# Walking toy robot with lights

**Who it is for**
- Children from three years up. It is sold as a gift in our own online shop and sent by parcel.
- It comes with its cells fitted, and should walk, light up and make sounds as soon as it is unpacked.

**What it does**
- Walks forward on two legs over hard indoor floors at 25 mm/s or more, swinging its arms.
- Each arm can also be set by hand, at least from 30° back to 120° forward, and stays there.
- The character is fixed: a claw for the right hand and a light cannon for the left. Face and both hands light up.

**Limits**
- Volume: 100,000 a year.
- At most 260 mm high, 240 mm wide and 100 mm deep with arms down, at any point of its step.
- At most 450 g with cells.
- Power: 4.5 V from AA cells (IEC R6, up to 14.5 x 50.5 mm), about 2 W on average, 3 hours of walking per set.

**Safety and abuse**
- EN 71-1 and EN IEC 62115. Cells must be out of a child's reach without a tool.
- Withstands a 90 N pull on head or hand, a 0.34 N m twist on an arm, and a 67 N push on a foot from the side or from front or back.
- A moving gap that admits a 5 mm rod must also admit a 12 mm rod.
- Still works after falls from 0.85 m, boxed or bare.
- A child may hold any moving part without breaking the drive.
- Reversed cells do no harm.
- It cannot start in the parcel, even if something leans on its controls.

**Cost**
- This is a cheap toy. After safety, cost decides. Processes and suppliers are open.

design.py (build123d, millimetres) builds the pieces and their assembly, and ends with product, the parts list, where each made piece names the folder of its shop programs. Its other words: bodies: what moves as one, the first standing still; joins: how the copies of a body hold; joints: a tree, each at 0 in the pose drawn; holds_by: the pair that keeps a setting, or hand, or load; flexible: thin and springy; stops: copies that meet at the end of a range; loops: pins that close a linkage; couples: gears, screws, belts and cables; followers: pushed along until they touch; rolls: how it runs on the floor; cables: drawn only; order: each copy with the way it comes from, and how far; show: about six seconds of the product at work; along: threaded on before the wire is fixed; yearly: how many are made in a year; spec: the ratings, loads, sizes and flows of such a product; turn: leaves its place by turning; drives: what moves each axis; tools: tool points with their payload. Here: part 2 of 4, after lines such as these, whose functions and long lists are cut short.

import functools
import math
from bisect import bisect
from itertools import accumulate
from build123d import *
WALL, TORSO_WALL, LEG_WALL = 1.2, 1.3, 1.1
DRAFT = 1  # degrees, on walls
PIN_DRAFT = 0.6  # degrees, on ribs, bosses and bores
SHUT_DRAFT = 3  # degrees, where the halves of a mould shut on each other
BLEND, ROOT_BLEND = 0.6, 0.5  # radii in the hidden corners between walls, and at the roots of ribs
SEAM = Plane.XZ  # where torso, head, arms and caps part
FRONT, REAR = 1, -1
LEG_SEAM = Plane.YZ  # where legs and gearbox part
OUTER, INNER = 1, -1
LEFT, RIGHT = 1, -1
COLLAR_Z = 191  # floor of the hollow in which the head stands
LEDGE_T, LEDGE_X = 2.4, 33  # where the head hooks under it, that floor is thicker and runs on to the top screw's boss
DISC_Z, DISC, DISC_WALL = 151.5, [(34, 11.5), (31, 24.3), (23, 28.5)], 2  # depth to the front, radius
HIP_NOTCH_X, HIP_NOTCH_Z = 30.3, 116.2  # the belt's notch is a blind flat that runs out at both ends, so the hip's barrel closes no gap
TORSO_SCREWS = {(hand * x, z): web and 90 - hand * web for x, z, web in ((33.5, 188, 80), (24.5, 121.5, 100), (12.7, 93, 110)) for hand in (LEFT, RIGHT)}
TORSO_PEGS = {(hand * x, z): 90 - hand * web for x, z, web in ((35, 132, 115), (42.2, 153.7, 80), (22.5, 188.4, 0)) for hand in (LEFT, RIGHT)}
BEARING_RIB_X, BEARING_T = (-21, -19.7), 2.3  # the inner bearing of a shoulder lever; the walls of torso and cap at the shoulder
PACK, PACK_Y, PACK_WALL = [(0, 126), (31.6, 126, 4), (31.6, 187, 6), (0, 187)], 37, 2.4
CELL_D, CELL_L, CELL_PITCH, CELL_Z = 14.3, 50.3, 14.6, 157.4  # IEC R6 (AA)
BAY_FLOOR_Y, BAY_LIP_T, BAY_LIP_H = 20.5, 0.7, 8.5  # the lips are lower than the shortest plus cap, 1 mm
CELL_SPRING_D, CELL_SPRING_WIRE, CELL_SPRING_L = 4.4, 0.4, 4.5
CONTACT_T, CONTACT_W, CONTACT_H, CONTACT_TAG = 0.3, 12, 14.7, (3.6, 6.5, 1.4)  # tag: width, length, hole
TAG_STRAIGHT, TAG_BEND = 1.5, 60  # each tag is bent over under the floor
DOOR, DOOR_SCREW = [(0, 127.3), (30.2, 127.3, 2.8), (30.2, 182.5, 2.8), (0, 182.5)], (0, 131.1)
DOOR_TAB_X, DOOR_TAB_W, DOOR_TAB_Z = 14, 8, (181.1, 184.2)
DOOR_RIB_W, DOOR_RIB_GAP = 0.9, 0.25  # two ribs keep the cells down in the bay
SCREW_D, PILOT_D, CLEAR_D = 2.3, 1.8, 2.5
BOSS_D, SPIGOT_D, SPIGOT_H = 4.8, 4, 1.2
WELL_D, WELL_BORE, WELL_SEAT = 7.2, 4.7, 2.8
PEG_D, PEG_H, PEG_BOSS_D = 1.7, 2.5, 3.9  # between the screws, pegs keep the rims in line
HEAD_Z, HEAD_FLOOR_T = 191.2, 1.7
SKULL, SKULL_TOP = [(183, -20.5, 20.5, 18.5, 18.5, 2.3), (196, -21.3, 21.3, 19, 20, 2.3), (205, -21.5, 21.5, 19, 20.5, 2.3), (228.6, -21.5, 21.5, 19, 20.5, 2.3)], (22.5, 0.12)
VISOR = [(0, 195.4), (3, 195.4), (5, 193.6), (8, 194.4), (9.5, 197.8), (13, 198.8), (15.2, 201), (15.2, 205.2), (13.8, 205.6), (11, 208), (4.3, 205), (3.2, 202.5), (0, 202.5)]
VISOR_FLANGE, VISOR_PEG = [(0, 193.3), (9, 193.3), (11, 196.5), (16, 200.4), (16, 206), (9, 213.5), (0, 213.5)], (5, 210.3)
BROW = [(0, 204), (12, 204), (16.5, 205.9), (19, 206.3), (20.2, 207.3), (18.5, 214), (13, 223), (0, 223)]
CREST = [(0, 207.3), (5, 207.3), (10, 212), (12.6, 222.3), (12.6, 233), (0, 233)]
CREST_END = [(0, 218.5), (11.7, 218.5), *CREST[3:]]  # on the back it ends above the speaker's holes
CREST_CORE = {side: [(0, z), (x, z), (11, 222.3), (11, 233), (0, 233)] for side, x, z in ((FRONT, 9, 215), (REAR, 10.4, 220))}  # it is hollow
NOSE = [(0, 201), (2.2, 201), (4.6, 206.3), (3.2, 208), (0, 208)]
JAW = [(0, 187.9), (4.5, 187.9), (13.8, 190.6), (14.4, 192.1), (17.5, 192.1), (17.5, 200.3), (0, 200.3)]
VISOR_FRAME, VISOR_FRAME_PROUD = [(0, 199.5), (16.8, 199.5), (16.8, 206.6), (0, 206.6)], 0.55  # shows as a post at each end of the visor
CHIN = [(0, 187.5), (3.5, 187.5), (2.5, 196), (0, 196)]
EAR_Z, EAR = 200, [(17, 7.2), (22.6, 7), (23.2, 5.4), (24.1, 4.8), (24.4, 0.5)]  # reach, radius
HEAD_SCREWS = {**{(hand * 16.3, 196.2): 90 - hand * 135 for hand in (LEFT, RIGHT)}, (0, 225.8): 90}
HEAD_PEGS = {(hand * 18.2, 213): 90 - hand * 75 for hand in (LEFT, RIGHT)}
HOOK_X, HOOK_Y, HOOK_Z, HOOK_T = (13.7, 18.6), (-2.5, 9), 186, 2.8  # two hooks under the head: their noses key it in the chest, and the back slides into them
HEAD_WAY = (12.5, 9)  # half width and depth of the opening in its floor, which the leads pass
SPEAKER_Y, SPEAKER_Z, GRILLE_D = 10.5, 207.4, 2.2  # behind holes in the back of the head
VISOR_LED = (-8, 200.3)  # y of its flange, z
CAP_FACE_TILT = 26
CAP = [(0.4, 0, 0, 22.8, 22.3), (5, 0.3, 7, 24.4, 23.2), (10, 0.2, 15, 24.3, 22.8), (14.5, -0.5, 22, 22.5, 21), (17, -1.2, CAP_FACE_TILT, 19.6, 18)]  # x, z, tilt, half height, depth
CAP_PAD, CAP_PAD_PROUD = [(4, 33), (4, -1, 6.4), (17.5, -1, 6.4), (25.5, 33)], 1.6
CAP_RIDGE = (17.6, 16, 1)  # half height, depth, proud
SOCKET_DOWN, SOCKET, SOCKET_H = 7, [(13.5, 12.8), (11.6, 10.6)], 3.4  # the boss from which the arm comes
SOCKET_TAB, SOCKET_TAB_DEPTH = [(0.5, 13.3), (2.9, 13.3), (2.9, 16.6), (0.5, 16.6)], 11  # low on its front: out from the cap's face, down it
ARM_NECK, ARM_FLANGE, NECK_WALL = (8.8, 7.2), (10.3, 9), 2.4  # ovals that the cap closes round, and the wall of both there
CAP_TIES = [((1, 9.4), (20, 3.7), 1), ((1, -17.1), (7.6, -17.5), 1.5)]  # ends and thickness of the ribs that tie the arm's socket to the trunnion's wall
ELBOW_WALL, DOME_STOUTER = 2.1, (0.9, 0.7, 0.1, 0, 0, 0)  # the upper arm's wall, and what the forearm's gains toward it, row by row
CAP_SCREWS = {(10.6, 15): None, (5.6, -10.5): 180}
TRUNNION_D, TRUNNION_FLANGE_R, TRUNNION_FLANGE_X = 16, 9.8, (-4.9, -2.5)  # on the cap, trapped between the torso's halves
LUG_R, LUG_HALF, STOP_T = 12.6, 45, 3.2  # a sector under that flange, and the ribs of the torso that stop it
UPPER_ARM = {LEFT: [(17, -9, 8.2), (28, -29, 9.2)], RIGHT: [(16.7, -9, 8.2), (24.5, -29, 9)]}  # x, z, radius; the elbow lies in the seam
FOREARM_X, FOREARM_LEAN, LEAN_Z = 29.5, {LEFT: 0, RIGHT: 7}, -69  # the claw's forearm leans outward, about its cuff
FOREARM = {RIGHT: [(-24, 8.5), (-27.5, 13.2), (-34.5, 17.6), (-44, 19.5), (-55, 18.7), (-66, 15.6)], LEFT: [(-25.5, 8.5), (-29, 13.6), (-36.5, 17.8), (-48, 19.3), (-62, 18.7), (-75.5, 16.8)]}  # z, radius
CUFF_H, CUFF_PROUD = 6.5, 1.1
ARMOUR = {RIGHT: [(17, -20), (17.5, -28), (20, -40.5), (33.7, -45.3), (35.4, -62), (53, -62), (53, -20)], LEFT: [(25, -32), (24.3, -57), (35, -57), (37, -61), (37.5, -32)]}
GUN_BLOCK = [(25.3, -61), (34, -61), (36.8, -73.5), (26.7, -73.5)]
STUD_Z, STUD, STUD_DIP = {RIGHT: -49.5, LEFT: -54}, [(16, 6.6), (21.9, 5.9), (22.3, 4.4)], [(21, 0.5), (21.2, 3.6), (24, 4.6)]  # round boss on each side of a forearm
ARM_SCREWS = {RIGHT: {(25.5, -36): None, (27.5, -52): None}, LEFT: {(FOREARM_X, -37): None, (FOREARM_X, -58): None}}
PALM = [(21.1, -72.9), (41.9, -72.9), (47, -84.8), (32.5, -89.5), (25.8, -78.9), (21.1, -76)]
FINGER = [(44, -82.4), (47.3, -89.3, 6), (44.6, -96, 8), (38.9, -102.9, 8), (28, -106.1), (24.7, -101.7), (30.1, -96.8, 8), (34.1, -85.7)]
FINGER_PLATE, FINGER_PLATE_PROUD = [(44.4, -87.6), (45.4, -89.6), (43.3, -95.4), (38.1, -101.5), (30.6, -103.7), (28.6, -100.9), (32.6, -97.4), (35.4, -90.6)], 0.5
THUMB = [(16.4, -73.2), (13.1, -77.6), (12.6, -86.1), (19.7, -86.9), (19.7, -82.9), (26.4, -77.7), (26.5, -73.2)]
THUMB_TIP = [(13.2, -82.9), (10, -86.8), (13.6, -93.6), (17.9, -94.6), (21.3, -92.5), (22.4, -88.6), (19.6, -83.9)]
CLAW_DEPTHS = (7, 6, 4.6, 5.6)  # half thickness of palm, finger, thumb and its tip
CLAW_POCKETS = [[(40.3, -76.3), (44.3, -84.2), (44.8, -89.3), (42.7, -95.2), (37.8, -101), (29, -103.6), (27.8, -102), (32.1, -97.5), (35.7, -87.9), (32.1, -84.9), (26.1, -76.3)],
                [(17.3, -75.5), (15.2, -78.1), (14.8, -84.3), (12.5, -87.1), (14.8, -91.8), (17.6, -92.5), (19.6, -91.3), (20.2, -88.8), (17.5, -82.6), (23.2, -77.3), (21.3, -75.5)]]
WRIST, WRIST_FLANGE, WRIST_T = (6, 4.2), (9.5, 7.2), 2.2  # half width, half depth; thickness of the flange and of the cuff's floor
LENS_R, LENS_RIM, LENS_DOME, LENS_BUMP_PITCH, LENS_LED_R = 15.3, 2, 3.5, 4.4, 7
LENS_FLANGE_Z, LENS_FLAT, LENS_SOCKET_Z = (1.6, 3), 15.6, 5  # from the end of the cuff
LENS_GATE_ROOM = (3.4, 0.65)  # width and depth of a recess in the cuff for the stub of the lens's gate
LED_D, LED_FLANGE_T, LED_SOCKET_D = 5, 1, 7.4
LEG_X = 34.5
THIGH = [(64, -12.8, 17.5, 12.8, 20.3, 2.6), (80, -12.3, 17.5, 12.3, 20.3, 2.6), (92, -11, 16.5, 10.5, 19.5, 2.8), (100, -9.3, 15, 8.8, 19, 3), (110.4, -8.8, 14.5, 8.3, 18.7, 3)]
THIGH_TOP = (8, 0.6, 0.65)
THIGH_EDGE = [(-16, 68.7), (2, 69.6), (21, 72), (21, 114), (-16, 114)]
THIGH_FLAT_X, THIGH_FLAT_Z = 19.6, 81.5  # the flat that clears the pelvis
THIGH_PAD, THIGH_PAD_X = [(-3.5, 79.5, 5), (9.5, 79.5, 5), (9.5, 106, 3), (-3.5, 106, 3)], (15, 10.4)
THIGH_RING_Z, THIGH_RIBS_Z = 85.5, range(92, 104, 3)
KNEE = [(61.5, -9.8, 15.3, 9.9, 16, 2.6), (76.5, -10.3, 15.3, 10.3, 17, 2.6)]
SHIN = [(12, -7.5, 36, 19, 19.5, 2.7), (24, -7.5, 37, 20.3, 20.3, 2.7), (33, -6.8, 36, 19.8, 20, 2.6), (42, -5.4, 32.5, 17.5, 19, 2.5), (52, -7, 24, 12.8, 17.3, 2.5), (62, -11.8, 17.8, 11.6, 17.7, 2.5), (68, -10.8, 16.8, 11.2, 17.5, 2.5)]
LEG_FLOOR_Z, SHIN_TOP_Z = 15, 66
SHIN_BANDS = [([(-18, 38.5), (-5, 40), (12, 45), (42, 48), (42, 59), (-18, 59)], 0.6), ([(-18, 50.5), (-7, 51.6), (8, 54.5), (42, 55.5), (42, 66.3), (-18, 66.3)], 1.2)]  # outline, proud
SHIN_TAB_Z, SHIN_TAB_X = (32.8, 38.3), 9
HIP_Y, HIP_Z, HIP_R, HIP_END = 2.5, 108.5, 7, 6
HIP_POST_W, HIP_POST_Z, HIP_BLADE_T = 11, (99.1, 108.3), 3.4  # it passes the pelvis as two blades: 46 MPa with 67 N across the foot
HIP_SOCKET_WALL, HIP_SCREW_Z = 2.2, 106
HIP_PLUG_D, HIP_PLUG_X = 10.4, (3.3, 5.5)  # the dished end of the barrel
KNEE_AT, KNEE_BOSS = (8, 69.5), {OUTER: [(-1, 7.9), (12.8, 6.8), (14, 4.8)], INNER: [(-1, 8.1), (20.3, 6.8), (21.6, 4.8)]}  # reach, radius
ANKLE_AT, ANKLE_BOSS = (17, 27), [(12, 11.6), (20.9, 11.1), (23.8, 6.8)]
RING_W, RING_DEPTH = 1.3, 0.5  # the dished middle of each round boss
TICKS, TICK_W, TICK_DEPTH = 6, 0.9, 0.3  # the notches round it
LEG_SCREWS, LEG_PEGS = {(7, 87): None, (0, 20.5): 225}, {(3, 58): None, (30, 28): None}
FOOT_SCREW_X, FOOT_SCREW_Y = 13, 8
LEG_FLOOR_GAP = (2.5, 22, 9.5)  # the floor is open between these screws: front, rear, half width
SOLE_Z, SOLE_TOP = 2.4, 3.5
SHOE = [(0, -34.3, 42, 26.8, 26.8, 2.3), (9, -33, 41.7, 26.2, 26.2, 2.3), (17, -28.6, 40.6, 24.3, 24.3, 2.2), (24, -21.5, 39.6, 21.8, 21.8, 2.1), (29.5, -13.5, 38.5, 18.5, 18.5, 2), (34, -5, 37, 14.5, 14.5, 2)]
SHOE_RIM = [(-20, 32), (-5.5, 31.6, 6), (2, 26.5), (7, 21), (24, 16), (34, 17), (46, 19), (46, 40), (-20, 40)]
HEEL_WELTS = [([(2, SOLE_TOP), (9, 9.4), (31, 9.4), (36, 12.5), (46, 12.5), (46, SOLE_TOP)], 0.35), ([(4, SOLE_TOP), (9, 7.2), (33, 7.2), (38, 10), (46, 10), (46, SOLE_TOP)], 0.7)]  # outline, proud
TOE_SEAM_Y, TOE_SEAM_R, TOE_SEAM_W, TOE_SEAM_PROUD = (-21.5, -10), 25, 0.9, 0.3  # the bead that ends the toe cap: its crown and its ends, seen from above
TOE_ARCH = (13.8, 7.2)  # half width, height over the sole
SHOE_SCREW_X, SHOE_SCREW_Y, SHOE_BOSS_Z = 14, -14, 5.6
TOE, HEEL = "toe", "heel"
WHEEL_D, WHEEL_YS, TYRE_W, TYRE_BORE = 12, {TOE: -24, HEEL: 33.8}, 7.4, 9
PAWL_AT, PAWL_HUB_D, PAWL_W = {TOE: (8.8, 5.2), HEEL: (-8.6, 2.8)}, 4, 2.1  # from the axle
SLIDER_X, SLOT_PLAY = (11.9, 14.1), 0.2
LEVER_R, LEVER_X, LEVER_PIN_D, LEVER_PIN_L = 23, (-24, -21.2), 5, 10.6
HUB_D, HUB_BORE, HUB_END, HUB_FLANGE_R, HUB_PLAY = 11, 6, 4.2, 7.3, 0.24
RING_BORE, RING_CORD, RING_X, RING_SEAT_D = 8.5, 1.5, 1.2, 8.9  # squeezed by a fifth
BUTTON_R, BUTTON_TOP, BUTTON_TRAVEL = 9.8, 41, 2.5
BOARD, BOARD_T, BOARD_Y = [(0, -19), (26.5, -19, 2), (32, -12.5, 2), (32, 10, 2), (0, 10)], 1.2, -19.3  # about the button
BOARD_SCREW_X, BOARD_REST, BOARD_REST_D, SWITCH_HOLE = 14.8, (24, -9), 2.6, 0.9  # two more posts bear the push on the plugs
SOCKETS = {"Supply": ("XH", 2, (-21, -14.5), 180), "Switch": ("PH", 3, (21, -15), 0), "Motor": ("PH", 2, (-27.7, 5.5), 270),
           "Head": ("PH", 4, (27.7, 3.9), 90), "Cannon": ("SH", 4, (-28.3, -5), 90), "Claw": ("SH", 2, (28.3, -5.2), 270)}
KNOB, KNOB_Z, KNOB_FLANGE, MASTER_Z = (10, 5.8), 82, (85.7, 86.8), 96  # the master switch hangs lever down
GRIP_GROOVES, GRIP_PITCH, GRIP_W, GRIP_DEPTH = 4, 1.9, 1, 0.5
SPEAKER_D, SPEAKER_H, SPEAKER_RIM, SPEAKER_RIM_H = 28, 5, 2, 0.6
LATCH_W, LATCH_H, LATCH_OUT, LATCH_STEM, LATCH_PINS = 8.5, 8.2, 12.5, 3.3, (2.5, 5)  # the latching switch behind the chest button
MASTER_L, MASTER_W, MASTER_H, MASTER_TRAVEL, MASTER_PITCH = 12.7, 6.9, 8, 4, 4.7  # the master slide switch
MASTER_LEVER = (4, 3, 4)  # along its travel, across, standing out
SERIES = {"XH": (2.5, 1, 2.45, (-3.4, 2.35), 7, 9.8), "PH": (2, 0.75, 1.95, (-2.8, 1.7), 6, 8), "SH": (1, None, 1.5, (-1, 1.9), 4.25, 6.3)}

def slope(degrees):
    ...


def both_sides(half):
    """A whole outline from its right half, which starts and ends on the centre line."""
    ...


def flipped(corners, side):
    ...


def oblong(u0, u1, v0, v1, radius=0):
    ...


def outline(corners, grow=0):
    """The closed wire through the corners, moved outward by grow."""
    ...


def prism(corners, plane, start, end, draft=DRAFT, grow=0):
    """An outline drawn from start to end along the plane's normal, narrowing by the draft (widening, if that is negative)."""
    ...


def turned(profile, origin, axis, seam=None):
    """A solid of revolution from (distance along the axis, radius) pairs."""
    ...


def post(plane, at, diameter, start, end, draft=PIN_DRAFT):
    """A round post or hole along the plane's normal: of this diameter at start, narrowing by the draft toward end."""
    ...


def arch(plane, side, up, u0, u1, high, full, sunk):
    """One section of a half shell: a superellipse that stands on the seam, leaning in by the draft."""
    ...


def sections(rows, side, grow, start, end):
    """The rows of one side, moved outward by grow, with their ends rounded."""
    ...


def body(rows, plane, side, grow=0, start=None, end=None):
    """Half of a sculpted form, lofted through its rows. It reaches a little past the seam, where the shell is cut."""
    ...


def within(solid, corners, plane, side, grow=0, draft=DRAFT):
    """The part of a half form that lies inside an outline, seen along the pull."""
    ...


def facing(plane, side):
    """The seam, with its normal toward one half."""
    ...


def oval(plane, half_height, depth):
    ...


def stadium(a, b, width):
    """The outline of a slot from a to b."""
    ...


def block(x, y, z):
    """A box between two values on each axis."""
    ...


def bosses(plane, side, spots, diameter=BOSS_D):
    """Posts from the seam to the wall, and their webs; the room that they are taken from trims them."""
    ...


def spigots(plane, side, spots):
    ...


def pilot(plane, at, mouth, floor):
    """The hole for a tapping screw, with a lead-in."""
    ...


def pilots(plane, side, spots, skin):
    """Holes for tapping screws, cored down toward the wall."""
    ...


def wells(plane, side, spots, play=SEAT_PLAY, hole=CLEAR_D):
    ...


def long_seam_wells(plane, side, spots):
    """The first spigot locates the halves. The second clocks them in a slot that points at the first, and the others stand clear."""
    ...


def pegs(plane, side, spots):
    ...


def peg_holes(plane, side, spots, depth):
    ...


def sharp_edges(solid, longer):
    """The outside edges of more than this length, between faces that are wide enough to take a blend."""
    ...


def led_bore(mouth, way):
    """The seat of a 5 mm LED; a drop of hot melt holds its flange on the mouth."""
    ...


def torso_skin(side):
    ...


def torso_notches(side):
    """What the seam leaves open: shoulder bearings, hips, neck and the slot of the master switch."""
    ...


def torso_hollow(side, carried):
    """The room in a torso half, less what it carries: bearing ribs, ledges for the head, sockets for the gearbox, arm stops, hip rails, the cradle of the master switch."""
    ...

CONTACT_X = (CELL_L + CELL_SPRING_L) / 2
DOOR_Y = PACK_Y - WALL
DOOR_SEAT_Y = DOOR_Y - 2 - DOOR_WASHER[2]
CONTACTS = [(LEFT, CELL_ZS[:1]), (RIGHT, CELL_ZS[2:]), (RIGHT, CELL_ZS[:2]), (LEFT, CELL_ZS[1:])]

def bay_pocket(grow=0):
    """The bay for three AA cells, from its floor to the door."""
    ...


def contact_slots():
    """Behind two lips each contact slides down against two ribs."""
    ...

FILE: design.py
def tag_slots(grow=0):
    """Where the contacts put their tags through the floor."""
    half = CONTACT_TAG[0] / 2 + 0.3 + grow
    return [block((hand * (CONTACT_X - 0.65 - grow), hand * (CONTACT_X + CONTACT_T + 0.15 + grow)), (BAY_FLOOR_Y - 2.5 - 20 * grow, BAY_FLOOR_Y), (sum(cells) / len(cells) - half, sum(cells) / len(cells) + half)) for hand, cells in CONTACTS]


def door_windows():
    return [block((hand * DOOR_TAB_X - DOOR_TAB_W / 2 - 0.3, hand * DOOR_TAB_X + DOOR_TAB_W / 2 + 0.3), (DOOR_Y - 3, DOOR_Y), (DOOR_TAB_Z[0] - 2.6, DOOR_TAB_Z[1] + 0.6)) for hand in (LEFT, RIGHT)]


def make_torso_rear():
    door_boss = [post(SEAM, DOOR_SCREW, 2 * SCREW_D, 11.5 - DOOR_Y, -PACK_Y, -PIN_DRAFT), post(SEAM, DOOR_SCREW, 9.4, WALL - DOOR_SEAT_Y, -PACK_Y, -DRAFT),
                 prism(oblong(-2, 2, DOOR_SCREW[1], DOOR_SCREW[1] + 4), SEAM, 11.5 - DOOR_Y, -PACK_Y, -PIN_DRAFT)]
    with BuildPart() as bay:
        add(bay_pocket())
        add(contact_slots())
        add(tag_slots())
        add(prism(both_sides(DOOR), SEAM, -DOOR_Y, -PACK_Y - 1, -2, 0.1))
        add(door_windows())
        add([post(SEAM, DOOR_SCREW, 7, -DOOR_SEAT_Y, -PACK_Y, -2), pilot(SEAM, DOOR_SCREW, -DOOR_SEAT_Y, 10 - DOOR_Y)])
    with BuildPart() as shell:
        add(torso_skin(REAR))
        add(torso_hollow(REAR, [bay_pocket(TORSO_WALL), *door_boss]), mode=Mode.SUBTRACT)
        add([*torso_notches(REAR), *long_seam_wells(SEAM, REAR, TORSO_SCREWS), *peg_holes(SEAM, REAR, TORSO_PEGS, 8)], mode=Mode.SUBTRACT)
        add(bay.part, mode=Mode.SUBTRACT)
    return shell.part


def make_battery_door():
    with BuildPart() as door:
        with BuildSketch(SEAM.offset(-DOOR_Y)):
            add(Face(outline(both_sides(DOOR))))
        extrude(amount=-WALL)
        chamfer(door.faces().sort_by(Axis.Y)[-1].edges(), 0.3)
        with BuildSketch(SEAM.offset(-DOOR_Y)):  # two tabs hook under the rim
            with Locations(*[(hand * DOOR_TAB_X, sum(DOOR_TAB_Z) / 2) for hand in (LEFT, RIGHT)]):
                Rectangle(DOOR_TAB_W, DOOR_TAB_Z[1] - DOOR_TAB_Z[0])
        extrude(amount=1.3)
        with BuildSketch(SEAM.offset(-DOOR_Y)):
            with Locations(*[(hand * DOOR_TAB_X, CELL_Z) for hand in (LEFT, RIGHT)]):
                Rectangle(DOOR_RIB_W, 2.5 * CELL_PITCH)
        extrude(amount=DOOR_Y - BAY_FLOOR_Y - CELL_D - DOOR_RIB_GAP)
        add(post(SEAM, DOOR_SCREW, 6.8, -DOOR_Y, 2 - DOOR_Y, DRAFT))
        add(turned([(DOOR_Y - 3, CLEAR_D / 2), (DOOR_Y - 0.6, CLEAR_D / 2), (DOOR_Y - 0.6, WELL_BORE / 2), (PACK_Y + 1, WELL_BORE / 2 + 0.05)], SEAM.from_local_coords(DOOR_SCREW), (0, 1, 0)), mode=Mode.SUBTRACT)
    return door.part


def contact_blank(cells):
    """Lies in XY with its lower edge on y = 0; the cells meet its top."""
    width = CONTACT_W + (cells - 1) * CELL_PITCH
    tag_w, tag_l, hole = CONTACT_TAG
    with BuildPart() as plate:
        with BuildSketch():
            RectangleRounded(width, CONTACT_H, 0.6, align=(Align.CENTER, Align.MIN))
            RectangleRounded(tag_w, 2 * tag_l, 0.6)
            if cells == 1:
                with Locations((0, tag_w / 2 - tag_l)):
                    Circle(hole / 2, mode=Mode.SUBTRACT)
        extrude(amount=CONTACT_T)
    return plate.part


def contact_plate(cells):
    """With its tag bent over, away from the cells."""
    blank, hinge, arc = contact_blank(cells), Axis((0, -TAG_STRAIGHT, -CONTACT_T), (1, 0, 0)), 1.5 * CONTACT_T * math.radians(TAG_BEND)
    with BuildPart() as plate:
        add(blank.split(Plane.XZ.offset(TAG_STRAIGHT), Keep.BOTTOM))
        revolve(plate.faces().sort_by(Axis.Y)[0], hinge, TAG_BEND)
        add((Pos(0, arc, 0) * blank.split(Plane.XZ.offset(TAG_STRAIGHT + arc))).rotate(hinge, TAG_BEND))
    return plate.part


def make_end_contact():
    return contact_plate(1)


def make_bridge_contact():
    return contact_plate(2)


def coil(outer, wire, length):
    with BuildPart() as spring:
        with BuildSketch():
            Circle(outer / 2)
            Circle(outer / 2 - wire, mode=Mode.SUBTRACT)
        extrude(amount=length)
    return spring.part


def make_cell_spring():
    return coil(CELL_SPRING_D, CELL_SPRING_WIRE, CELL_SPRING_L)


BUTTON_FLANGE = DISC[0][0] - DISC_WALL  # depth at which its flange meets the disc
STEM_TOP = BOARD_T - BOARD_Y + LATCH_OUT


def make_button():
    """z is the depth to the front, from the flange. Its skirt lands on the board before the switch bottoms, and takes a fall on the chest."""
    top, rim, seat, skirt = BUTTON_TOP - BUTTON_FLANGE, 4, STEM_TOP - BUTTON_FLANGE, BOARD_T - BOARD_Y + BUTTON_TRAVEL - BUTTON_FLANGE
    with BuildPart() as button:
        with BuildSketch(Plane.XZ):
            with BuildLine():
                Polyline((BUTTON_R - 0.1, rim), (BUTTON_R, 0), (BUTTON_R + 1.6, 0), (BUTTON_R + 1.6, -1.2), (BUTTON_R + 0.2, -1.2), (BUTTON_R + 0.1, skirt), (BUTTON_R - WALL + 0.1, skirt), (BUTTON_R - WALL - 0.1, rim - 0.4))
                Spline((BUTTON_R - WALL - 0.1, rim - 0.4), (6.2, top - 2.9), (3.3, top - 1.9))
                Polyline((3.3, top - 1.9), (3.2, seat - 1.6), (1.4, seat - 1.6), (1.3, top - WALL), (0, top - WALL), (0, top))
                Spline((0, top), (7, top - 1.7), (BUTTON_R - 0.1, rim), tangents=[(1, 0), (0.15, -1)])
            make_face()
        revolve(axis=Axis.Z)
        with BuildSketch(Plane.XY.offset(seat)):  # grips the stem of the switch; the flange keeps it in if the grip slackens
            Rectangle(LATCH_STEM - 0.06, LATCH_STEM - 0.06)
        extrude(amount=-2, mode=Mode.SUBTRACT)
    return button.part


def make_switch_knob():
    """z is the height in the robot."""
    with BuildPart() as knob:
        with BuildSketch(Plane.XY.offset(KNOB_FLANGE[0])):
            RectangleRounded(*KNOB, 1)
        extrude(amount=KNOB_Z - KNOB_FLANGE[0], taper=DRAFT)
        chamfer(knob.faces().sort_by(Axis.Z)[0].edges(), 0.4)
        with BuildSketch(Plane.XY.offset(KNOB_Z)):
            with GridLocations(GRIP_PITCH, 1, GRIP_GROOVES, 1):
                Rectangle(GRIP_W, 2 * KNOB[1])
        extrude(amount=GRIP_DEPTH, taper=10, mode=Mode.SUBTRACT)
        with BuildSketch(Plane.XY.offset(KNOB_FLANGE[0])):
            Rectangle(KNOB[0], KNOB[1] + 3)
        extrude(amount=KNOB_FLANGE[1] - KNOB_FLANGE[0])
        with BuildSketch(Plane.XY.offset(KNOB_FLANGE[1])):  # takes the lever of the switch
            Rectangle(MASTER_LEVER[0] + 0.15, MASTER_LEVER[1] + 0.15)
        extrude(amount=MASTER_Z - MASTER_H - MASTER_LEVER[2] - KNOB_FLANGE[1], mode=Mode.SUBTRACT)
    return knob.part


def socket_frame(name):
    """On the board's top, in the middle of the socket's row of pins."""
    *_, at, turn = SOCKETS[name]
    return Location((*at, BOARD_T), (0, 0, turn))


def socket_pins(name):
    """Along that row, from pin 1."""
    series, ways, *_ = SOCKETS[name]
    return [(k - (ways - 1) / 2) * SERIES[series][0] for k in range(ways)]


def make_board():
    """Its top, with the parts and sockets, looks to the rear, and the button's switch stands on its underside; x and y are the robot's -x and z."""
    with BuildPart() as board:
        with BuildSketch():
            add(Face(outline(both_sides(BOARD))))
            with GridLocations(2 * BOARD_SCREW_X, 1, 2, 1):
                Circle(CLEAR_D / 2, mode=Mode.SUBTRACT)
            with GridLocations(*LATCH_PINS, 3, 2):
                Circle(SWITCH_HOLE / 2, mode=Mode.SUBTRACT)
            for name, (series, *_) in SOCKETS.items():
                if hole := SERIES[series][1]:
                    with Locations(*[socket_frame(name) * Pos(x, 0, -BOARD_T) for x in socket_pins(name)]):
                        Circle(hole / 2, mode=Mode.SUBTRACT)
        extrude(amount=BOARD_T)
    return board.part


# ---------------------------------------------------------------- head
@functools.cache
def skull(side, grow):
    return body(SKULL, SEAM, side, grow, end=SKULL_TOP)


def head_skin(side):
    with BuildPart() as skin:
        add(within(skull(side, 0), oblong(-30, 30, HEAD_Z + 0.25, 240), SEAM, side, draft=-PIN_DRAFT * side))
        add(within(skull(side, 1.4), both_sides(CREST if side == FRONT else CREST_END), SEAM, side))
        if side == FRONT:
            add(skull(side, 0.8) & prism(both_sides(BROW), SEAM, 1, 30))
            add(skull(side, 1.1) & prism(both_sides(NOSE), SEAM, 10, 30))
            add(skull(side, VISOR_FRAME_PROUD) & prism(both_sides(VISOR_FRAME), SEAM, 7, 30))
            add((skull(side, 1) & prism(both_sides(JAW), SEAM, 8, 30)) - skull(side, -0.9))
            add((skull(side, 2.2) & prism(both_sides(CHIN), SEAM, 12, 30)) - skull(side, -0.4))
        add([turned(EAR, (0, 0, EAR_Z), (hand, 0, 0), (0, side, 0)) for hand in (LEFT, RIGHT)])
        split(bisect_by=facing(SEAM, side))
    return skin.part


def head_way(side):
    half, depth = HEAD_WAY
    return prism(oblong(-half, half, HEAD_Z - 1, HEAD_Z + 3), SEAM, -0.3 * side, depth * side, SHUT_DRAFT)


def head_hollow(side):
    with BuildPart() as room:
        add(within(skull(side, -WALL), oblong(-30, 30, HEAD_Z + HEAD_FLOOR_T, 240), SEAM, side, draft=PIN_DRAFT))
        add(within(skull(side, -0.1), both_sides(CREST_CORE[side]), SEAM, side))
        add([turned([(EAR[0][0], EAR[0][1] - WALL), (EAR[1][0] - 1.2, EAR[1][1] - WALL), (EAR[-1][0] - WALL, 0.5)], (0, 0, EAR_Z), (hand, 0, 0), (0, side, 0)) for hand in (LEFT, RIGHT)])
        add(bosses(SEAM, side, HEAD_SCREWS, BOSS_D if side == FRONT else WELL_D) + bosses(SEAM, side, HEAD_PEGS, PEG_BOSS_D), mode=Mode.SUBTRACT)
        add(head_way(side))
    return room.part


def head_hook(hand):
    """A channel that is open outward and to the rear; the ledge of the back lies in it."""
    (web, tip), (nose, end), low, high = HOOK_X, HOOK_Y, COLLAR_Z - LEDGE_T - 0.08, COLLAR_Z + 0.05
    section = [(web, HOOK_Z), (tip, HOOK_Z), (tip, low), (web + HOOK_T, low), (web + HOOK_T, high), (tip, high), (tip, HEAD_Z + 1), (web, HEAD_Z + 1)]
    return prism(flipped(section, hand), SEAM, 0, -end) + prism(flipped(oblong(web + 0.02, web + HOOK_T - 0.02, HOOK_Z + 0.1, COLLAR_Z), hand), SEAM, 0, -nose, 5)


def visor_pegs():
    return [(hand * VISOR_PEG[0], VISOR_PEG[1]) for hand in (LEFT, RIGHT)]


def make_head_front():
    skin = head_skin(FRONT)
    with BuildPart() as shell:
        add(skin)
        add(head_hollow(FRONT) - [turned([(12.5, 0.7), (12.9, 1), (20, 1)], SEAM.from_local_coords(at), SEAM.z_dir) for at in visor_pegs()], mode=Mode.SUBTRACT)
        add(spigots(SEAM, FRONT, HEAD_SCREWS) + pegs(SEAM, FRONT, HEAD_PEGS))
        add(pilots(SEAM, FRONT, HEAD_SCREWS, skin), mode=Mode.SUBTRACT)
        add(prism(both_sides(VISOR), SEAM, 8, 30, -PIN_DRAFT), mode=Mode.SUBTRACT)
    return shell.part


def make_head_rear():
    ring = post(SEAM, (0, SPEAKER_Z), SPEAKER_D + 2.4, 1.5 - SPEAKER_Y, -30, -1.5)
    ring -= turned([(0, SPEAKER_D / 2 + 0.2), (SPEAKER_Y, SPEAKER_D / 2 + 0.1), (SPEAKER_Y, SPEAKER_D / 2 - 1.2), (31, SPEAKER_D / 2 - 1.7)], (0, 0, SPEAKER_Z), (0, 1, 0))
    with BuildPart() as shell:
        add(head_skin(REAR))
        add(head_hollow(REAR) - ring, mode=Mode.SUBTRACT)
        add([head_hook(hand) for hand in (LEFT, RIGHT)])
        add(long_seam_wells(SEAM, REAR, HEAD_SCREWS) + peg_holes(SEAM, REAR, HEAD_PEGS, 5), mode=Mode.SUBTRACT)
        holes = [Vector(r, 0).rotate(Axis.Z, 360 * k / count) for r, count in ((0, 1), (4.4, 6), (8.8, 12)) for k in range(count)]
        add([post(SEAM, (p.X, SPEAKER_Z + p.Y), GRILLE_D + 0.2, -SPEAKER_Y - 1, -30, PIN_DRAFT) for p in holes], mode=Mode.SUBTRACT)
    return shell.part


def make_visor():
    with BuildPart() as visor:
        add(skull(FRONT, -WALL - 0.04) & prism(both_sides(VISOR_FLANGE), SEAM, 3, 30))
        add(skull(FRONT, -0.4) & prism(both_sides(VISOR), SEAM, 4, 30, PIN_DRAFT, -0.05))
        socket = post(SEAM, (0, VISOR_LED[1]), LED_SOCKET_D, LED_FLANGE_T - VISOR_LED[0], 25, -PIN_DRAFT)
        add(skull(FRONT, -WALL - 1.3) - socket, mode=Mode.SUBTRACT)
        add(led_bore((0, VISOR_LED[0] - LED_FLANGE_T, VISOR_LED[1]), (0, -1, 0)), mode=Mode.SUBTRACT)
        add([post(SEAM, at, 2.15, 5, 25, 0) for at in visor_pegs()], mode=Mode.SUBTRACT)
    return visor.part


# ---------------------------------------------------------------- shoulders and arms
def handed(shape, hand):
    return shape if hand == LEFT else shape.mirror(Plane.YZ)


def cap_face(out=0, down=0):
    """The slanted outer face of the left cap: x runs up it, z outward."""
    tilt = math.radians(CAP_FACE_TILT)
    up, normal = Vector(math.sin(tilt), 0, math.cos(tilt)), Vector(math.cos(tilt), 0, -math.sin(tilt))
    return Plane(Vector(CAP[-1][0], 0, CAP[-1][1]) + normal * out - up * down, x_dir=up, z_dir=normal)


def cap_oval(*levels):
    """A solid through ovals on the cap's face: (out, down, half height, depth)."""
    return Solid.make_loft([oval(cap_face(out, down), *size) for out, down, *size in levels], ruled=True)


def face_slab(out0, out1, side):
    """What lies between two levels of the cap's face, with draft on both."""
    corners = [cap_face(out, down).origin for out, down in ((out0, -40), (out0, 70), (out1, 70), (out1, -40))]
    return prism([(p.X, p.Z) for p in corners], SEAM, -2 * side, 25 * side, PIN_DRAFT, 2 * slope(PIN_DRAFT))


def cap_dome(side, grow):
    wires = []
    first, last = CAP[0], CAP[-1]
    for x, z, tilt, half_height, depth in (first[0] - 3, *first[1:3], first[3] - 1.4, first[4] - 0.8), *CAP[1:-1], (last[0] + 1, *last[1:3], last[3] - 1.3, last[4] - 1.3):
        rib = Pos(x, 0, z) * Rot(0, tilt - 90, 0) * arch(SEAM, side, 0, -half_height - grow - min(grow, 0), half_height + grow, depth + grow, 2, 0.7 + abs(grow - 4) / 10)
        wires.append(Wire([rib, Edge.make_line(rib @ 1, rib @ 0)]))
    return Solid.make_loft(wires)


def cap_outline():
    """Seen from the front: the face toward the torso and the slanted outer face."""
    top, bottom = (cap_face(down=d).origin for d in (-34, 28))
    return [(CAP[0][0], top.Z), (CAP[0][0], bottom.Z), (bottom.X, bottom.Z), (top.X, top.Z)]


def cap_form(side, grow):
    (high0, deep0), (high1, deep1) = SOCKET
    with BuildPart() as form:
        add(within(cap_dome(side, grow), cap_outline(), SEAM, side, grow, PIN_DRAFT))
        if grow:  # the socket is hollow only where the arm's flange lies
            add(cap_oval(*[(out, SOCKET_DOWN, *(r + gap for r in ARM_FLANGE)) for out, gap in ((-4, 0.3), (SOCKET_H, 0.2))]) & face_slab(-3, SOCKET_H - NECK_WALL, side))
        else:
            add(cap_oval((-2, SOCKET_DOWN - 2.3, high0 + 1, deep0 + 1.2), (SOCKET_H + 0.5, SOCKET_DOWN + 0.2, high1 - 0.3, deep1 - 0.3)) & face_slab(-3, SOCKET_H, side))
    return form.part


def cap_notches():
    """The seats of the lever's hub and of the arm's neck."""
    return [turned([(x, (HUB_D + HUB_PLAY) / 2) for x in (TRUNNION_FLANGE_X[0] - 1, HUB_END)], (0, 0, 0), (1, 0, 0), (0, 0, 1)),
            cap_oval(*[(out, SOCKET_DOWN, ARM_NECK[0] + 0.04, ARM_NECK[1] + 0.04) for out in (SOCKET_H - NECK_WALL - 0.5, SOCKET_H + 2)])]


def cap_pad(side, grow):
    return within(within(cap_dome(side, CAP_PAD_PROUD + grow), CAP_PAD, SEAM, side, grow), cap_outline(), SEAM, side, grow - 1.2)


def trunnion(side):
    """The journal on which an arm turns in the torso, with its flange and lug. Pull and twist on the arm pass here, not through the lever."""
    inner, outer = TRUNNION_FLANGE_X
    lug = turned([(inner - 1, LUG_R), (outer - 0.5, LUG_R), (outer + 1, LUG_R - 1.5)], (0, 0, 0), (1, 0, 0), (0, 0, 1)) & prism([(0, 0), *((hand * 20 * slope(LUG_HALF), -20) for hand in (LEFT, RIGHT))], LEG_SEAM, inner - 2, outer + 2, 0)
    flange = turned([(inner - 1, TRUNNION_FLANGE_R), (outer - 0.6, TRUNNION_FLANGE_R), (outer + 1, TRUNNION_FLANGE_R - 1.2)], (0, 0, 0), (1, 0, 0), (0, side, 0)) + lug
    return (flange & prism(oblong(inner, outer, -20, 20), SEAM, -side, 20 * side, PIN_DRAFT)) + turned([(outer - 1, TRUNNION_D / 2), (CAP[0][0] + 1, TRUNNION_D / 2)], (0, 0, 0), (1, 0, 0), (0, side, 0))


@functools.cache
def cap_half(side):
    high, deep, proud = CAP_RIDGE
    with BuildPart() as skin:
        add(cap_form(side, 0))
        add(cap_pad(side, 0))
        add(trunnion(side))
        add(cap_oval((-1, 0, high + 0.6, deep + 0.6), (proud + 0.3, 0, high - 2.8, deep - 2.8)) & face_slab(-2, proud, side))
        if side == FRONT:
            add(prism([(p.X, p.Z) for p in (cap_face(*corner).origin for corner in SOCKET_TAB)], SEAM, 5, SOCKET_TAB_DEPTH))
        split(bisect_by=facing(SEAM, side))
    with BuildPart() as room:
        add(cap_form(side, -WALL))
        add(cap_pad(side, -WALL - 0.1))
        ribs = oblong(-1, CAP[0][0] + BEARING_T, -30, CAP_TIES[0][0][1] - 0.5), *(stadium(*tie) for tie in CAP_TIES)
        add([prism(corners, SEAM, -3 * side, 30 * side, -PIN_DRAFT, -3 * slope(PIN_DRAFT)) for corners in ribs], mode=Mode.SUBTRACT)
        add(prism(oblong(-1, 8, -30, CAP_TIES[1][1][1]), SEAM, 6 * side, 30 * side, -PIN_DRAFT), mode=Mode.SUBTRACT)  # a blunt floor for the pocket under the lower rib
        add(bosses(SEAM, side, CAP_SCREWS, BOSS_D if side == FRONT else WELL_D), mode=Mode.SUBTRACT)
        free = lambda at: -side * at.Y > 1 and cap_face().to_local_coords(at).Z < 0  # the seat of the arm's flange stays square
        fillet([edge for edge in sharp_edges(room.part, 16) if free(edge @ 0.5)], BLEND)
    with BuildPart() as shell:
        add(skin.part)
        add(room.part, mode=Mode.SUBTRACT)
        if side == FRONT:
            add(spigots(SEAM, side, CAP_SCREWS))
        add(cap_notches() + (pilots(SEAM, side, CAP_SCREWS, skin.part) if side == FRONT else wells(SEAM, side, CAP_SCREWS)), mode=Mode.SUBTRACT)
    return shell.part


def mirrored(shape):
    with BuildPart() as piece:
        add(shape)
        mirror(about=Plane.YZ, mode=Mode.REPLACE)
    return piece.part


def make_left_cap_front():
    return cap_half(FRONT)


def make_left_cap_rear():
    return cap_half(REAR)


def make_right_cap_front():
    return mirrored(cap_half(FRONT))


def make_right_cap_rear():
    return mirrored(cap_half(REAR))

def lean(hand, mirror_x=1):
    """From the upright frame of a forearm to the shoulder's."""
    pivot = Pos(mirror_x * FOREARM_X, 0, LEAN_Z)
    return pivot * Rot(0, -mirror_x * FOREARM_LEAN[hand], 0) * pivot.inverse()


def studs(profile, hand, side):
    return [lean(hand) * turned(profile, (FOREARM_X, 0, STUD_Z[hand]), (way, 0, 0), (0, side, 0)) for way in (-1, 1)]


def forearm(hand, side, grow):
    grows = [grow - more * (grow < 0) for more in DOME_STOUTER]
    points = [Vector(FOREARM_X, side * (r + g * out), z + g * up) for (z, r), g, out, up in zip(FOREARM[hand], grows, (0.3, 0.9, 1.05, 1, 1, 1), (1, 0.5, 0.2, 0, 0, 0.2))]
    top, bottom = Vector(FOREARM_X, 0, points[0].Z + 1.2), Vector(FOREARM_X, 0, points[-1].Z)
    face = Face(Wire([Edge.make_spline(points), Edge.make_line(points[-1], bottom), Edge.make_line(bottom, top), Edge.make_line(top, points[0])]))
    return lean(hand) * Solid.revolve(face, 360, Axis((FOREARM_X, 0, 0), (0, 0, 1)))


def wrist_z(hand):
    return FOREARM[hand][-1][0] - CUFF_H


def on_forearm(profile, side):
    return turned(profile, (FOREARM_X, 0, 0), (0, 0, 1), (0, side, 0))


def arm_form(hand, side, grow):
    (x0, z0, r0), (x1, z1, r1) = UPPER_ARM[hand]
    way, (z, r), end = Vector(x1 - x0, 0, z1 - z0), FOREARM[hand][-1], wrist_z(hand)
    stout = grow * ELBOW_WALL / WALL
    with BuildPart() as form:
        add(turned([(-12, r0 - 0.5 + stout), (way.length + 2 - stout, r1 + stout)], (x0, 0, z0), way, (0, side, 0)) & face_slab(SOCKET_H + 0.03 - stout, 60, side))
        levels = [(SOCKET_H - NECK_WALL - 1 + 2 * grow, SOCKET_DOWN), (SOCKET_H + 0.6, SOCKET_DOWN)] + [(SOCKET_H + 0.6 - stout, SOCKET_DOWN - stout / 2)] * bool(grow)  # the bore bends into the arm
        add(cap_oval(*[(*level, *(r + grow * NECK_WALL / WALL for r in ARM_NECK)) for level in levels]))
        add(forearm(hand, side, grow))
        if grow:
            cuff = on_forearm([(z + 1, r + grow - 0.3), (end, r + grow - 0.3)], side)
        else:
            cuff = on_forearm([(z + 1, r - 0.3), (z, r + CUFF_PROUD), (end + 1, r + CUFF_PROUD), (end - 0.5, r - 0.4)], side)
        add(lean(hand) * within(cuff, oblong(0, 2 * FOREARM_X, end - grow * (WRIST_T / WALL - 1), 0), SEAM, side, grow, PIN_DRAFT))
    return form.part


def arm_notches(hand, side):
    """What the seam leaves open: the seat of the hand, and the dip in each round boss."""
    end = wrist_z(hand)
    dips = studs(STUD_DIP, hand, side)
    if hand == LEFT:
        low, high = (end + z for z in LENS_FLANGE_Z)
        seat = on_forearm([(end - 2, LENS_R + 0.1), (low - 0.1, LENS_R + 0.1), (low - 0.05, LENS_R + 1.1), (high + 0.05, LENS_R + 1.1), (high + 0.1, LENS_R - 0.5)], side)
        (wide, deep), span = LENS_GATE_ROOM, (end - 3, high + 1)
        flats = block((0, 2 * FOREARM_X), (-LENS_FLAT - 0.05, LENS_FLAT + 0.05), span)
        return dips + [seat & (flats + block((FOREARM_X - wide / 2, FOREARM_X + wide / 2), (0, LENS_FLAT + deep), span))]
    return dips + [lean(hand) * prism(oblong(FOREARM_X - WRIST[0], FOREARM_X + WRIST[0], end - 2, end + WRIST_T + 1), SEAM, (WRIST[1] + 0.05) * side, -side, -SHUT_DRAFT)]


def armour(hand, side, grow):
    return forearm(hand, side, 0.9 + grow) & prism(ARMOUR[hand], SEAM, (-1 if hand == RIGHT else 6) * side, 30 * side, DRAFT, grow)


def arm_half(hand, side):
    with BuildPart() as skin:
        add(arm_form(hand, side, 0))
        add(cap_oval(*[(out, SOCKET_DOWN, *ARM_FLANGE) for out in (-SOCKET_H, SOCKET_H)]) & face_slab(SOCKET_H - 2 * NECK_WALL, SOCKET_H - NECK_WALL - 0.08, side))
        add(armour(hand, side, 0))
        if hand == LEFT and side == FRONT:
            add(prism(GUN_BLOCK, SEAM, 14, 20, 8, 0.7))
        add(studs(STUD, hand, side))
        split(bisect_by=facing(SEAM, side))
    spots = ARM_SCREWS[hand]
    with BuildPart() as shell:
        add(skin.part)
        room = arm_form(hand, side, -WALL) + armour(hand, side, -WALL) if hand == RIGHT else arm_form(hand, side, -WALL)
        add(room - bosses(SEAM, side, spots, BOSS_D if side == FRONT else WELL_D), mode=Mode.SUBTRACT)
        add(arm_notches(hand, side), mode=Mode.SUBTRACT)
        if hand == LEFT and side == FRONT:
            add(prism(GUN_BLOCK, SEAM, 12, 20 - WALL, 3, -1.3), mode=Mode.SUBTRACT)
        if side == FRONT:
            add(spigots(SEAM, side, spots))
        add(pilots(SEAM, side, spots, skin.part) if side == FRONT else wells(SEAM, side, spots), mode=Mode.SUBTRACT)
    return shell.part


def make_left_arm_front():
    return arm_half(LEFT, FRONT)


def make_left_arm_rear():
    return arm_half(LEFT, REAR)


def make_right_arm_front():
    return mirrored(arm_half(RIGHT, FRONT))


def make_right_arm_rear():
    return mirrored(arm_half(RIGHT, REAR))


def slab(corners, half, bevel=0):
    """An outline given thickness to both sides of the seam, drafted from it, its edges bevelled."""
    levels = [(0, 0), (half - bevel, -(half - bevel) * slope(DRAFT))] + [(half, -0.8 * bevel)] * bool(bevel)
    return Solid.make_loft([SEAM.offset(w) * outline(corners, grow) for w, grow in [(-w, g) for w, g in levels[:0:-1]] + levels], ruled=True)


CLAW_LED_Z = wrist_z(RIGHT) + 7  # where the flange of its LED seats


def make_claw():
    end = wrist_z(RIGHT)
    with BuildPart() as claw:
        for corners, half in zip((PALM, FINGER, THUMB, THUMB_TIP), CLAW_DEPTHS):
            add(slab(corners, half, 1.2))
        add(prism(FINGER_PLATE, SEAM, CLAW_DEPTHS[1], CLAW_DEPTHS[1] + FINGER_PLATE_PROUD, 20))
        add(slab(oblong(FOREARM_X - WRIST[0], FOREARM_X + WRIST[0], end - 1, end + WRIST_T + 1), WRIST[1]))
        add(slab(oblong(FOREARM_X - WRIST_FLANGE[0], FOREARM_X + WRIST_FLANGE[0], end + WRIST_T + 0.12, end + 2 * WRIST_T), WRIST_FLANGE[1]))
        add(on_forearm([(end + WRIST_T + 1, LED_SOCKET_D / 2), (CLAW_LED_Z, LED_SOCKET_D / 2)], REAR))
        add(led_bore((FOREARM_X, 0, CLAW_LED_Z), (0, 0, -1)), mode=Mode.SUBTRACT)
        for corners, half in zip(CLAW_POCKETS, CLAW_DEPTHS[1:]):  # cored out from the back
            add(prism(corners, SEAM, half - 1.7, -9, -DRAFT), mode=Mode.SUBTRACT)
        mirror(about=Plane.YZ, mode=Mode.REPLACE)
    return claw.part


LENS_LEDS = [Vector(LENS_LED_R, 0).rotate(Axis.Z, angle) for angle in (210, 330, 90)]  # red, green, blue
LENS_BALL = (LENS_R ** 2 + LENS_DOME ** 2) / (2 * LENS_DOME)


def lens_height(r, ball=LENS_BALL):
    return LENS_BALL - LENS_RIM - LENS_DOME - math.sqrt(ball ** 2 - r ** 2)


def make_cannon_lens():
    """z = 0 is the end of the cuff; the light leaves toward -z."""
    bore, inner, (low, high) = LENS_R - WALL, LENS_BALL - WALL, LENS_FLANGE_Z
    with BuildPart() as room:
        with BuildSketch(Plane.XZ):
            with BuildLine():
                Polyline((0, lens_height(0, inner)), (0, LENS_SOCKET_Z), (bore + 0.12, LENS_SOCKET_Z), (bore, lens_height(bore, inner)))
                RadiusArc((bore, lens_height(bore, inner)), (0, lens_height(0, inner)), inner)
            make_face()
        revolve(axis=Axis.Z)
        add([post(Plane.XY, p, LED_SOCKET_D, LENS_SOCKET_Z + 1, -8, -PIN_DRAFT) for p in LENS_LEDS], mode=Mode.SUBTRACT)
        fillet([edge for edge in sharp_edges(room.part, 1) if edge.center().Z < 0], BLEND)
    with BuildPart() as lens:
        with BuildSketch(Plane.XZ):
            with BuildLine():
                Polyline((LENS_R - 0.06, -LENS_RIM), (LENS_R, low), (LENS_R + 0.95, low), (LENS_R + 0.95, high), (0, high), (0, lens_height(0)))
                RadiusArc((0, lens_height(0)), (LENS_R - 0.06, -LENS_RIM), -LENS_BALL)
            make_face()
        revolve(axis=Axis.Z)
        Box(4 * LENS_R, 2 * LENS_FLAT, 4 * LENS_R, mode=Mode.INTERSECT)  # two flats key it in the cuff
        spots = [Vector(i + j / 2, j * math.sqrt(3) / 2).rotate(Axis.Z, 30) * LENS_BUMP_PITCH for i in range(-3, 4) for j in range(-3, 4) if abs(i + j) < 4]
        add([Pos(p.X, p.Y, lens_height(p.length)) * turned([(-0.9, 0.7), (-0.5, 1.5), (0.1, 1.85), (0.9, 1.9)], (0, 0, 0), (0, 0, 1)) for p in spots])  # pips that scatter the light
        add(room.part, mode=Mode.SUBTRACT)
        add([post(Plane.XY, p, LED_SOCKET_D - 0.2, high, LENS_SOCKET_Z) for p in LENS_LEDS])
        add([led_bore((p.X, p.Y, LENS_SOCKET_Z), (0, 0, -1)) for p in LENS_LEDS], mode=Mode.SUBTRACT)
    return lens.part


def make_shoulder_lever():
    """Drawn in the left shoulder's frame. Its hollow hub takes the arm along by the friction ring, and lets the leads through."""
    hub, (plate0, plate1), collar, lead_in = HUB_D / 2, LEVER_X, BEARING_RIB_X[1] + 0.2, HUB_FLANGE_R - 0.7
    with BuildPart() as lever:
        with BuildSketch():
            with BuildLine():
                Polyline((plate0, HUB_BORE / 2 + 1.1), (plate0 + 0.25, HUB_FLANGE_R), (plate1 - 0.55, HUB_FLANGE_R), (plate1 - 0.05, lead_in), (plate1, hub),
                         (collar, hub), (collar + 0.05, lead_in), (collar + 0.55, HUB_FLANGE_R), (collar + 1.5, HUB_FLANGE_R), (collar + 1.7, hub),
                         (RING_X - 0.97, hub), (RING_X - 0.93, RING_SEAT_D / 2), (RING_X + 0.93, RING_SEAT_D / 2), (RING_X + 0.97, hub),
                         (HUB_END - 0.75, hub), (HUB_END - 0.15, hub - 0.5), (HUB_END, HUB_BORE / 2), close=True)
            make_face()
        revolve(axis=Axis.X)
        add(slab(oblong(plate0 + 0.1, plate1 - 0.1, -LEVER_R - 3.2, -hub + 1), 3.5))
        add(turned([(plate0 - LEVER_PIN_L, LEVER_PIN_D / 2 - 0.4), (plate0 - LEVER_PIN_L + 0.4, LEVER_PIN_D / 2), (plate0 + 1, LEVER_PIN_D / 2)], (0, 0, -LEVER_R), (1, 0, 0), (0, 0, 1)))
    return lever.part


# ---------------------------------------------------------------- legs and feet
@functools.cache
def shin(side, grow):
    return body(SHIN, LEG_SEAM, side, grow)


def thigh_pad_top(grow):
    (low, high), (_, z0, _), (_, z1, _) = THIGH_PAD_X, THIGH_PAD[0], THIGH_PAD[-1]
    return Plane((low + grow, 0, z0), z_dir=(z1 - z0, 0, low - high))


def leg_form(side, grow):
    with BuildPart() as form:
        add(within(body(THIGH, LEG_SEAM, side, grow, end=THIGH_TOP), THIGH_EDGE, LEG_SEAM, side, grow))
        if side == INNER:
            add(prism(oblong(-20, 25, THIGH_FLAT_Z + grow, 125), LEG_SEAM, THIGH_FLAT_X - LEG_X - grow, -30, -DRAFT), mode=Mode.SUBTRACT)
        else:
            add(prism(THIGH_PAD, LEG_SEAM, 3, 18, 4, grow + 0.5).split(thigh_pad_top(1.4 * grow), Keep.BOTTOM))
        add(body(KNEE, LEG_SEAM, side, grow))
        add(within(shin(side, grow), oblong(-20, 45, LEG_FLOOR_Z - (0 if grow else 1), SHIN_TOP_Z), LEG_SEAM, side, grow))
        add([turned([(reach + grow * back, r + grow * inward) for (reach, r), back, inward in zip(rings, (0, 0.7, 1.3), (1, 1.1, 0.7))], (0, *at), (side, 0, 0))
             for at, rings in ((KNEE_AT, KNEE_BOSS[side]), (ANKLE_AT, ANKLE_BOSS))])
    return form.part


def hip_post(start, end, grow=0):
    """The slider's post, which the leg is screwed onto; start and end are measured from the leg's seam."""
    return prism(oblong(HIP_Y - HIP_POST_W / 2, HIP_Y + HIP_POST_W / 2, *HIP_POST_Z, 0.8), LEG_SEAM, start, end, PIN_DRAFT, grow - (start + LEG_X - SLIDER_X[1]) * slope(PIN_DRAFT))


def hip_socket(depth, draft):
    """The box round that post. Its flat top runs close under the belt."""
    half, (low, high) = HIP_POST_W / 2 + HIP_SOCKET_WALL - 0.4, HIP_POST_Z
    return prism(oblong(HIP_Y - half, HIP_Y + half, low - HIP_SOCKET_WALL + 0.5, high + HIP_SOCKET_WALL, 1.5), LEG_SEAM, 3, depth, draft, 3 * slope(draft))


def hip_wells():
    """The seat of the plug, and under it the well of the hip screw."""
    r, floor = HIP_PLUG_D / 2, HIP_PLUG_X[0]
    return [turned([(floor, r - 0.03), (HIP_END - 0.4, r), (HIP_END, r + 0.4), (HIP_END + 8, r + 0.6)], (0, HIP_Y, HIP_Z), (1, 0, 0)),
            turned([(-WALL - 1, CLEAR_D / 2), (WALL, CLEAR_D / 2), (WALL, WELL_BORE / 2), (floor + 1, WELL_BORE / 2 + 0.05)], (0, HIP_Y, HIP_SCREW_Z), (1, 0, 0))]


def boss_ticks(at, rings, side):
    """Notches down the cone of a round boss."""
    rim, tip = (Vector(side * reach, 0, r) for reach, r in rings[1:])
    floor = [rim + (tip - rim) * share - Vector(side * TICK_DEPTH, 0, 0) for share in (0.12, 0.85)]
    angle = math.degrees(2 * TICK_W / (rim.Z + tip.Z))
    tick = Solid.revolve(Face(Wire.make_polygon([*floor, floor[1] + Vector(2 * side, 0, -0.1), floor[0] + Vector(2 * side, 0, 0.1)])), angle, Axis.X)
    return [Pos(0, *at) * Rot(360 * k / TICKS - angle / 2, 0, 0) * tick for k in range(TICKS)]


@functools.cache
def leg_half(side):
    hip = post(LEG_SEAM, (HIP_Y, HIP_Z), 2 * HIP_R, -3 * side, HIP_END if side == OUTER else HIP_NOTCH_X + 0.5 - LEG_X, DRAFT)
    with BuildPart() as skin:
        add(leg_form(side, 0))
        for corners, proud in SHIN_BANDS:
            add(within(shin(side, proud), corners, LEG_SEAM, side))
        add(shin(side, 0.9) & prism(oblong(-12, 2, *SHIN_TAB_Z), LEG_SEAM, -3 * side, SHIN_TAB_X * side, 4, 0.4))
        add(hip)
        if side == INNER:
            add(hip_socket(THIGH_FLAT_X - LEG_X + 0.1, PIN_DRAFT))
        for at, rings in ((KNEE_AT, KNEE_BOSS[side]), (ANKLE_AT, ANKLE_BOSS)):
            reach, r = rings[-1]
            add([post(LEG_SEAM, at, 2 * (r - RING_W), (reach - RING_DEPTH) * side, (reach + 1) * side, -20), *boss_ticks(at, rings, side)], mode=Mode.SUBTRACT)
        if side == OUTER:
            (front, *_), (rear, *_) = THIGH_PAD[:2]
            ring = post(LEG_SEAM, ((front + rear) / 2, THIGH_RING_Z), 8.4, 12, 17, 5).split(thigh_pad_top(0.6), Keep.BOTTOM)
            add(ring - post(LEG_SEAM, ((front + rear) / 2, THIGH_RING_Z), 5, 11, 18, -5))
            add([prism(oblong(front - 1, rear + 1, z, z + 1.2), LEG_SEAM, 8, 18, -2).split(thigh_pad_top(-0.5)) for z in THIGH_RIBS_Z], mode=Mode.SUBTRACT)
        split(bisect_by=facing(LEG_SEAM, side))
        split(bisect_by=Plane.XY.offset(LEG_FLOOR_Z))
    with BuildPart() as room:
        add(leg_form(side, -LEG_WALL))
        for corners, proud in SHIN_BANDS:
            add(within(shin(side, proud - LEG_WALL), corners, LEG_SEAM, side, -LEG_WALL))
        hip_boss = post(LEG_SEAM, (HIP_Y, HIP_Z), 2 * HIP_R - 0.6, -3, 20, -PIN_DRAFT) if side == OUTER else hip_socket(-20, -PIN_DRAFT)
        foot_boss = prism(oblong(FOOT_SCREW_Y - 2.1, FOOT_SCREW_Y + 2.1, LEG_FLOOR_Z, LEG_FLOOR_Z + 8.5, 1), LEG_SEAM, (FOOT_SCREW_X - 2.4) * side, 25 * side, -PIN_DRAFT)
        add([hip_boss, foot_boss, *bosses(LEG_SEAM, side, LEG_SCREWS, BOSS_D if side == OUTER else WELL_D), *bosses(LEG_SEAM, side, LEG_PEGS, PEG_BOSS_D)], mode=Mode.SUBTRACT)
    with BuildPart() as shell:
        add(skin.part)
        add(room.part, mode=Mode.SUBTRACT)
        if side == OUTER:
            add(spigots(LEG_SEAM, side, LEG_SCREWS) + pegs(LEG_SEAM, side, LEG_PEGS))
            holes = pilots(LEG_SEAM, side, LEG_SCREWS, skin.part)
        else:
            holes = [*long_seam_wells(LEG_SEAM, side, LEG_SCREWS), *peg_holes(LEG_SEAM, side, LEG_PEGS, 9), hip_post(THIGH_FLAT_X - LEG_X - 1, -WALL, 0.04)]
        floor_gap = prism(oblong(*LEG_FLOOR_GAP[:2], LEG_FLOOR_Z - 1, LEG_FLOOR_Z + 2), LEG_SEAM, -side, LEG_FLOOR_GAP[2] * side)
        add([*holes, *hip_wells(), floor_gap, pilot(Plane.XY, (side * FOOT_SCREW_X, FOOT_SCREW_Y), LEG_FLOOR_Z, LEG_FLOOR_Z + 7.3)], mode=Mode.SUBTRACT)
    return shell.part


def make_left_leg_outer():
    return leg_half(OUTER)


def make_left_leg_inner():
    return leg_half(INNER)


def make_right_leg_outer():
    return mirrored(leg_half(OUTER))


def make_right_leg_inner():
    return mirrored(leg_half(INNER))


def make_hip_plug():
    """A soft, tapered bung that lies sunk over the hip screw, where no nail gets at it: 0.3 to 0.4 larger than its seat. z is measured from the leg's seam."""
    r, (floor, face) = HIP_PLUG_D / 2, HIP_PLUG_X
    with BuildPart() as plug:
        with BuildSketch(Plane.XZ):
            Polygon((0, face), (r + 0.2, face), (r + 0.13, floor + 0.4), (r - 0.25, floor), (0, floor), align=None)
        revolve(axis=Axis.Z)
    return plug.part


def plan_ring(z, front, rear, half_width, full):
    return Wire([arch(LEG_SEAM, side, z, front, rear, half_width, full, 0) for side in (OUTER, INNER)])


@functools.cache
def shoe_dome(grow):
    return Solid.make_loft([plan_ring(*row) for row in sections(SHOE, OUTER, grow, None, None)])


def toe_arch(grow):
    half_width, height = TOE_ARCH
    return Solid.extrude(Face(oval(Plane((0, -20, SOLE_TOP - 0.3), x_dir=(1, 0, 0), z_dir=(0, -1, 0)), half_width + grow, height + grow)), (0, -20, 0))


def shoe_posts():
    return [(hand * SHOE_SCREW_X, SHOE_SCREW_Y) for hand in (LEFT, RIGHT)]


def shoe_openings():
    """What lies above the rim, the leg's way in, and room for the ankle's bosses."""
    _, front, rear, half_width, _, full = SHIN[1]
    mouth = Solid.make_loft([plan_ring(z, front - gap, rear + gap, half_width + gap, full) for z, gap in ((LEG_FLOOR_Z - 1, 0.15), (36, 0.45))], ruled=True)
    return [prism(SHOE_RIM, LEG_SEAM, -35, 35, 0), mouth, post(LEG_SEAM, ANKLE_AT, 2 * ANKLE_BOSS[1][1] + 0.5, -35, 35, 0)]


def make_shoe():
    with BuildPart() as shoe:
        add(shoe_dome(0))
        for corners, proud in HEEL_WELTS:
            add(shoe_dome(proud) & prism(corners, LEG_SEAM, -35, 35, 0))
        centre = (0, TOE_SEAM_Y[0] + TOE_SEAM_R)
        bead = post(Plane.XY, centre, 2 * TOE_SEAM_R + TOE_SEAM_W, 10, 30) - post(Plane.XY, centre, 2 * TOE_SEAM_R - TOE_SEAM_W - 0.6, 9, 31, -PIN_DRAFT)
        add(shoe_dome(TOE_SEAM_PROUD) & bead.split(Plane.XZ.offset(-TOE_SEAM_Y[1])))
        split(bisect_by=Plane.XY.offset(SOLE_TOP))
        guard = prism(oblong(WHEEL_W / 2 - PAWL_W - 1, WHEEL_W / 2 + 1, WHEEL_YS[TOE] + 1.8, WHEEL_YS[TOE] + 3), Plane.XY, LEG_FLOOR_Z - 0.5, 30, -PIN_DRAFT)  # keeps the toe pawl from falling over
        add(shoe_dome(-LEG_WALL) - [post(Plane.XY, at, BOSS_D - 0.2, SHOE_BOSS_Z, 30, -PIN_DRAFT) for at in shoe_posts()] - guard, mode=Mode.SUBTRACT)
        for opening in shoe_openings():
            add(opening, mode=Mode.SUBTRACT)
        add(toe_arch(0.1), mode=Mode.SUBTRACT)
        add([pilot(Plane.XY, at, SHOE_BOSS_Z, SHOE_BOSS_Z + 15) for at in shoe_posts()], mode=Mode.SUBTRACT)
    return shoe.part


def foot_pins():
    """Axles and pawl pins, as (y, z)."""
    return [(y + back, WHEEL_D / 2 + up) for end, y in WHEEL_YS.items() for back, up in ((0, 0), PAWL_AT[end])]


def sole_wells():
    """For each screw from below: where it stands and the height of the face that it draws up."""
    return [((hand * FOOT_SCREW_X, FOOT_SCREW_Y), LEG_FLOOR_Z) for hand in (LEFT, RIGHT)] + [(at, SHOE_BOSS_Z) for at in shoe_posts()]
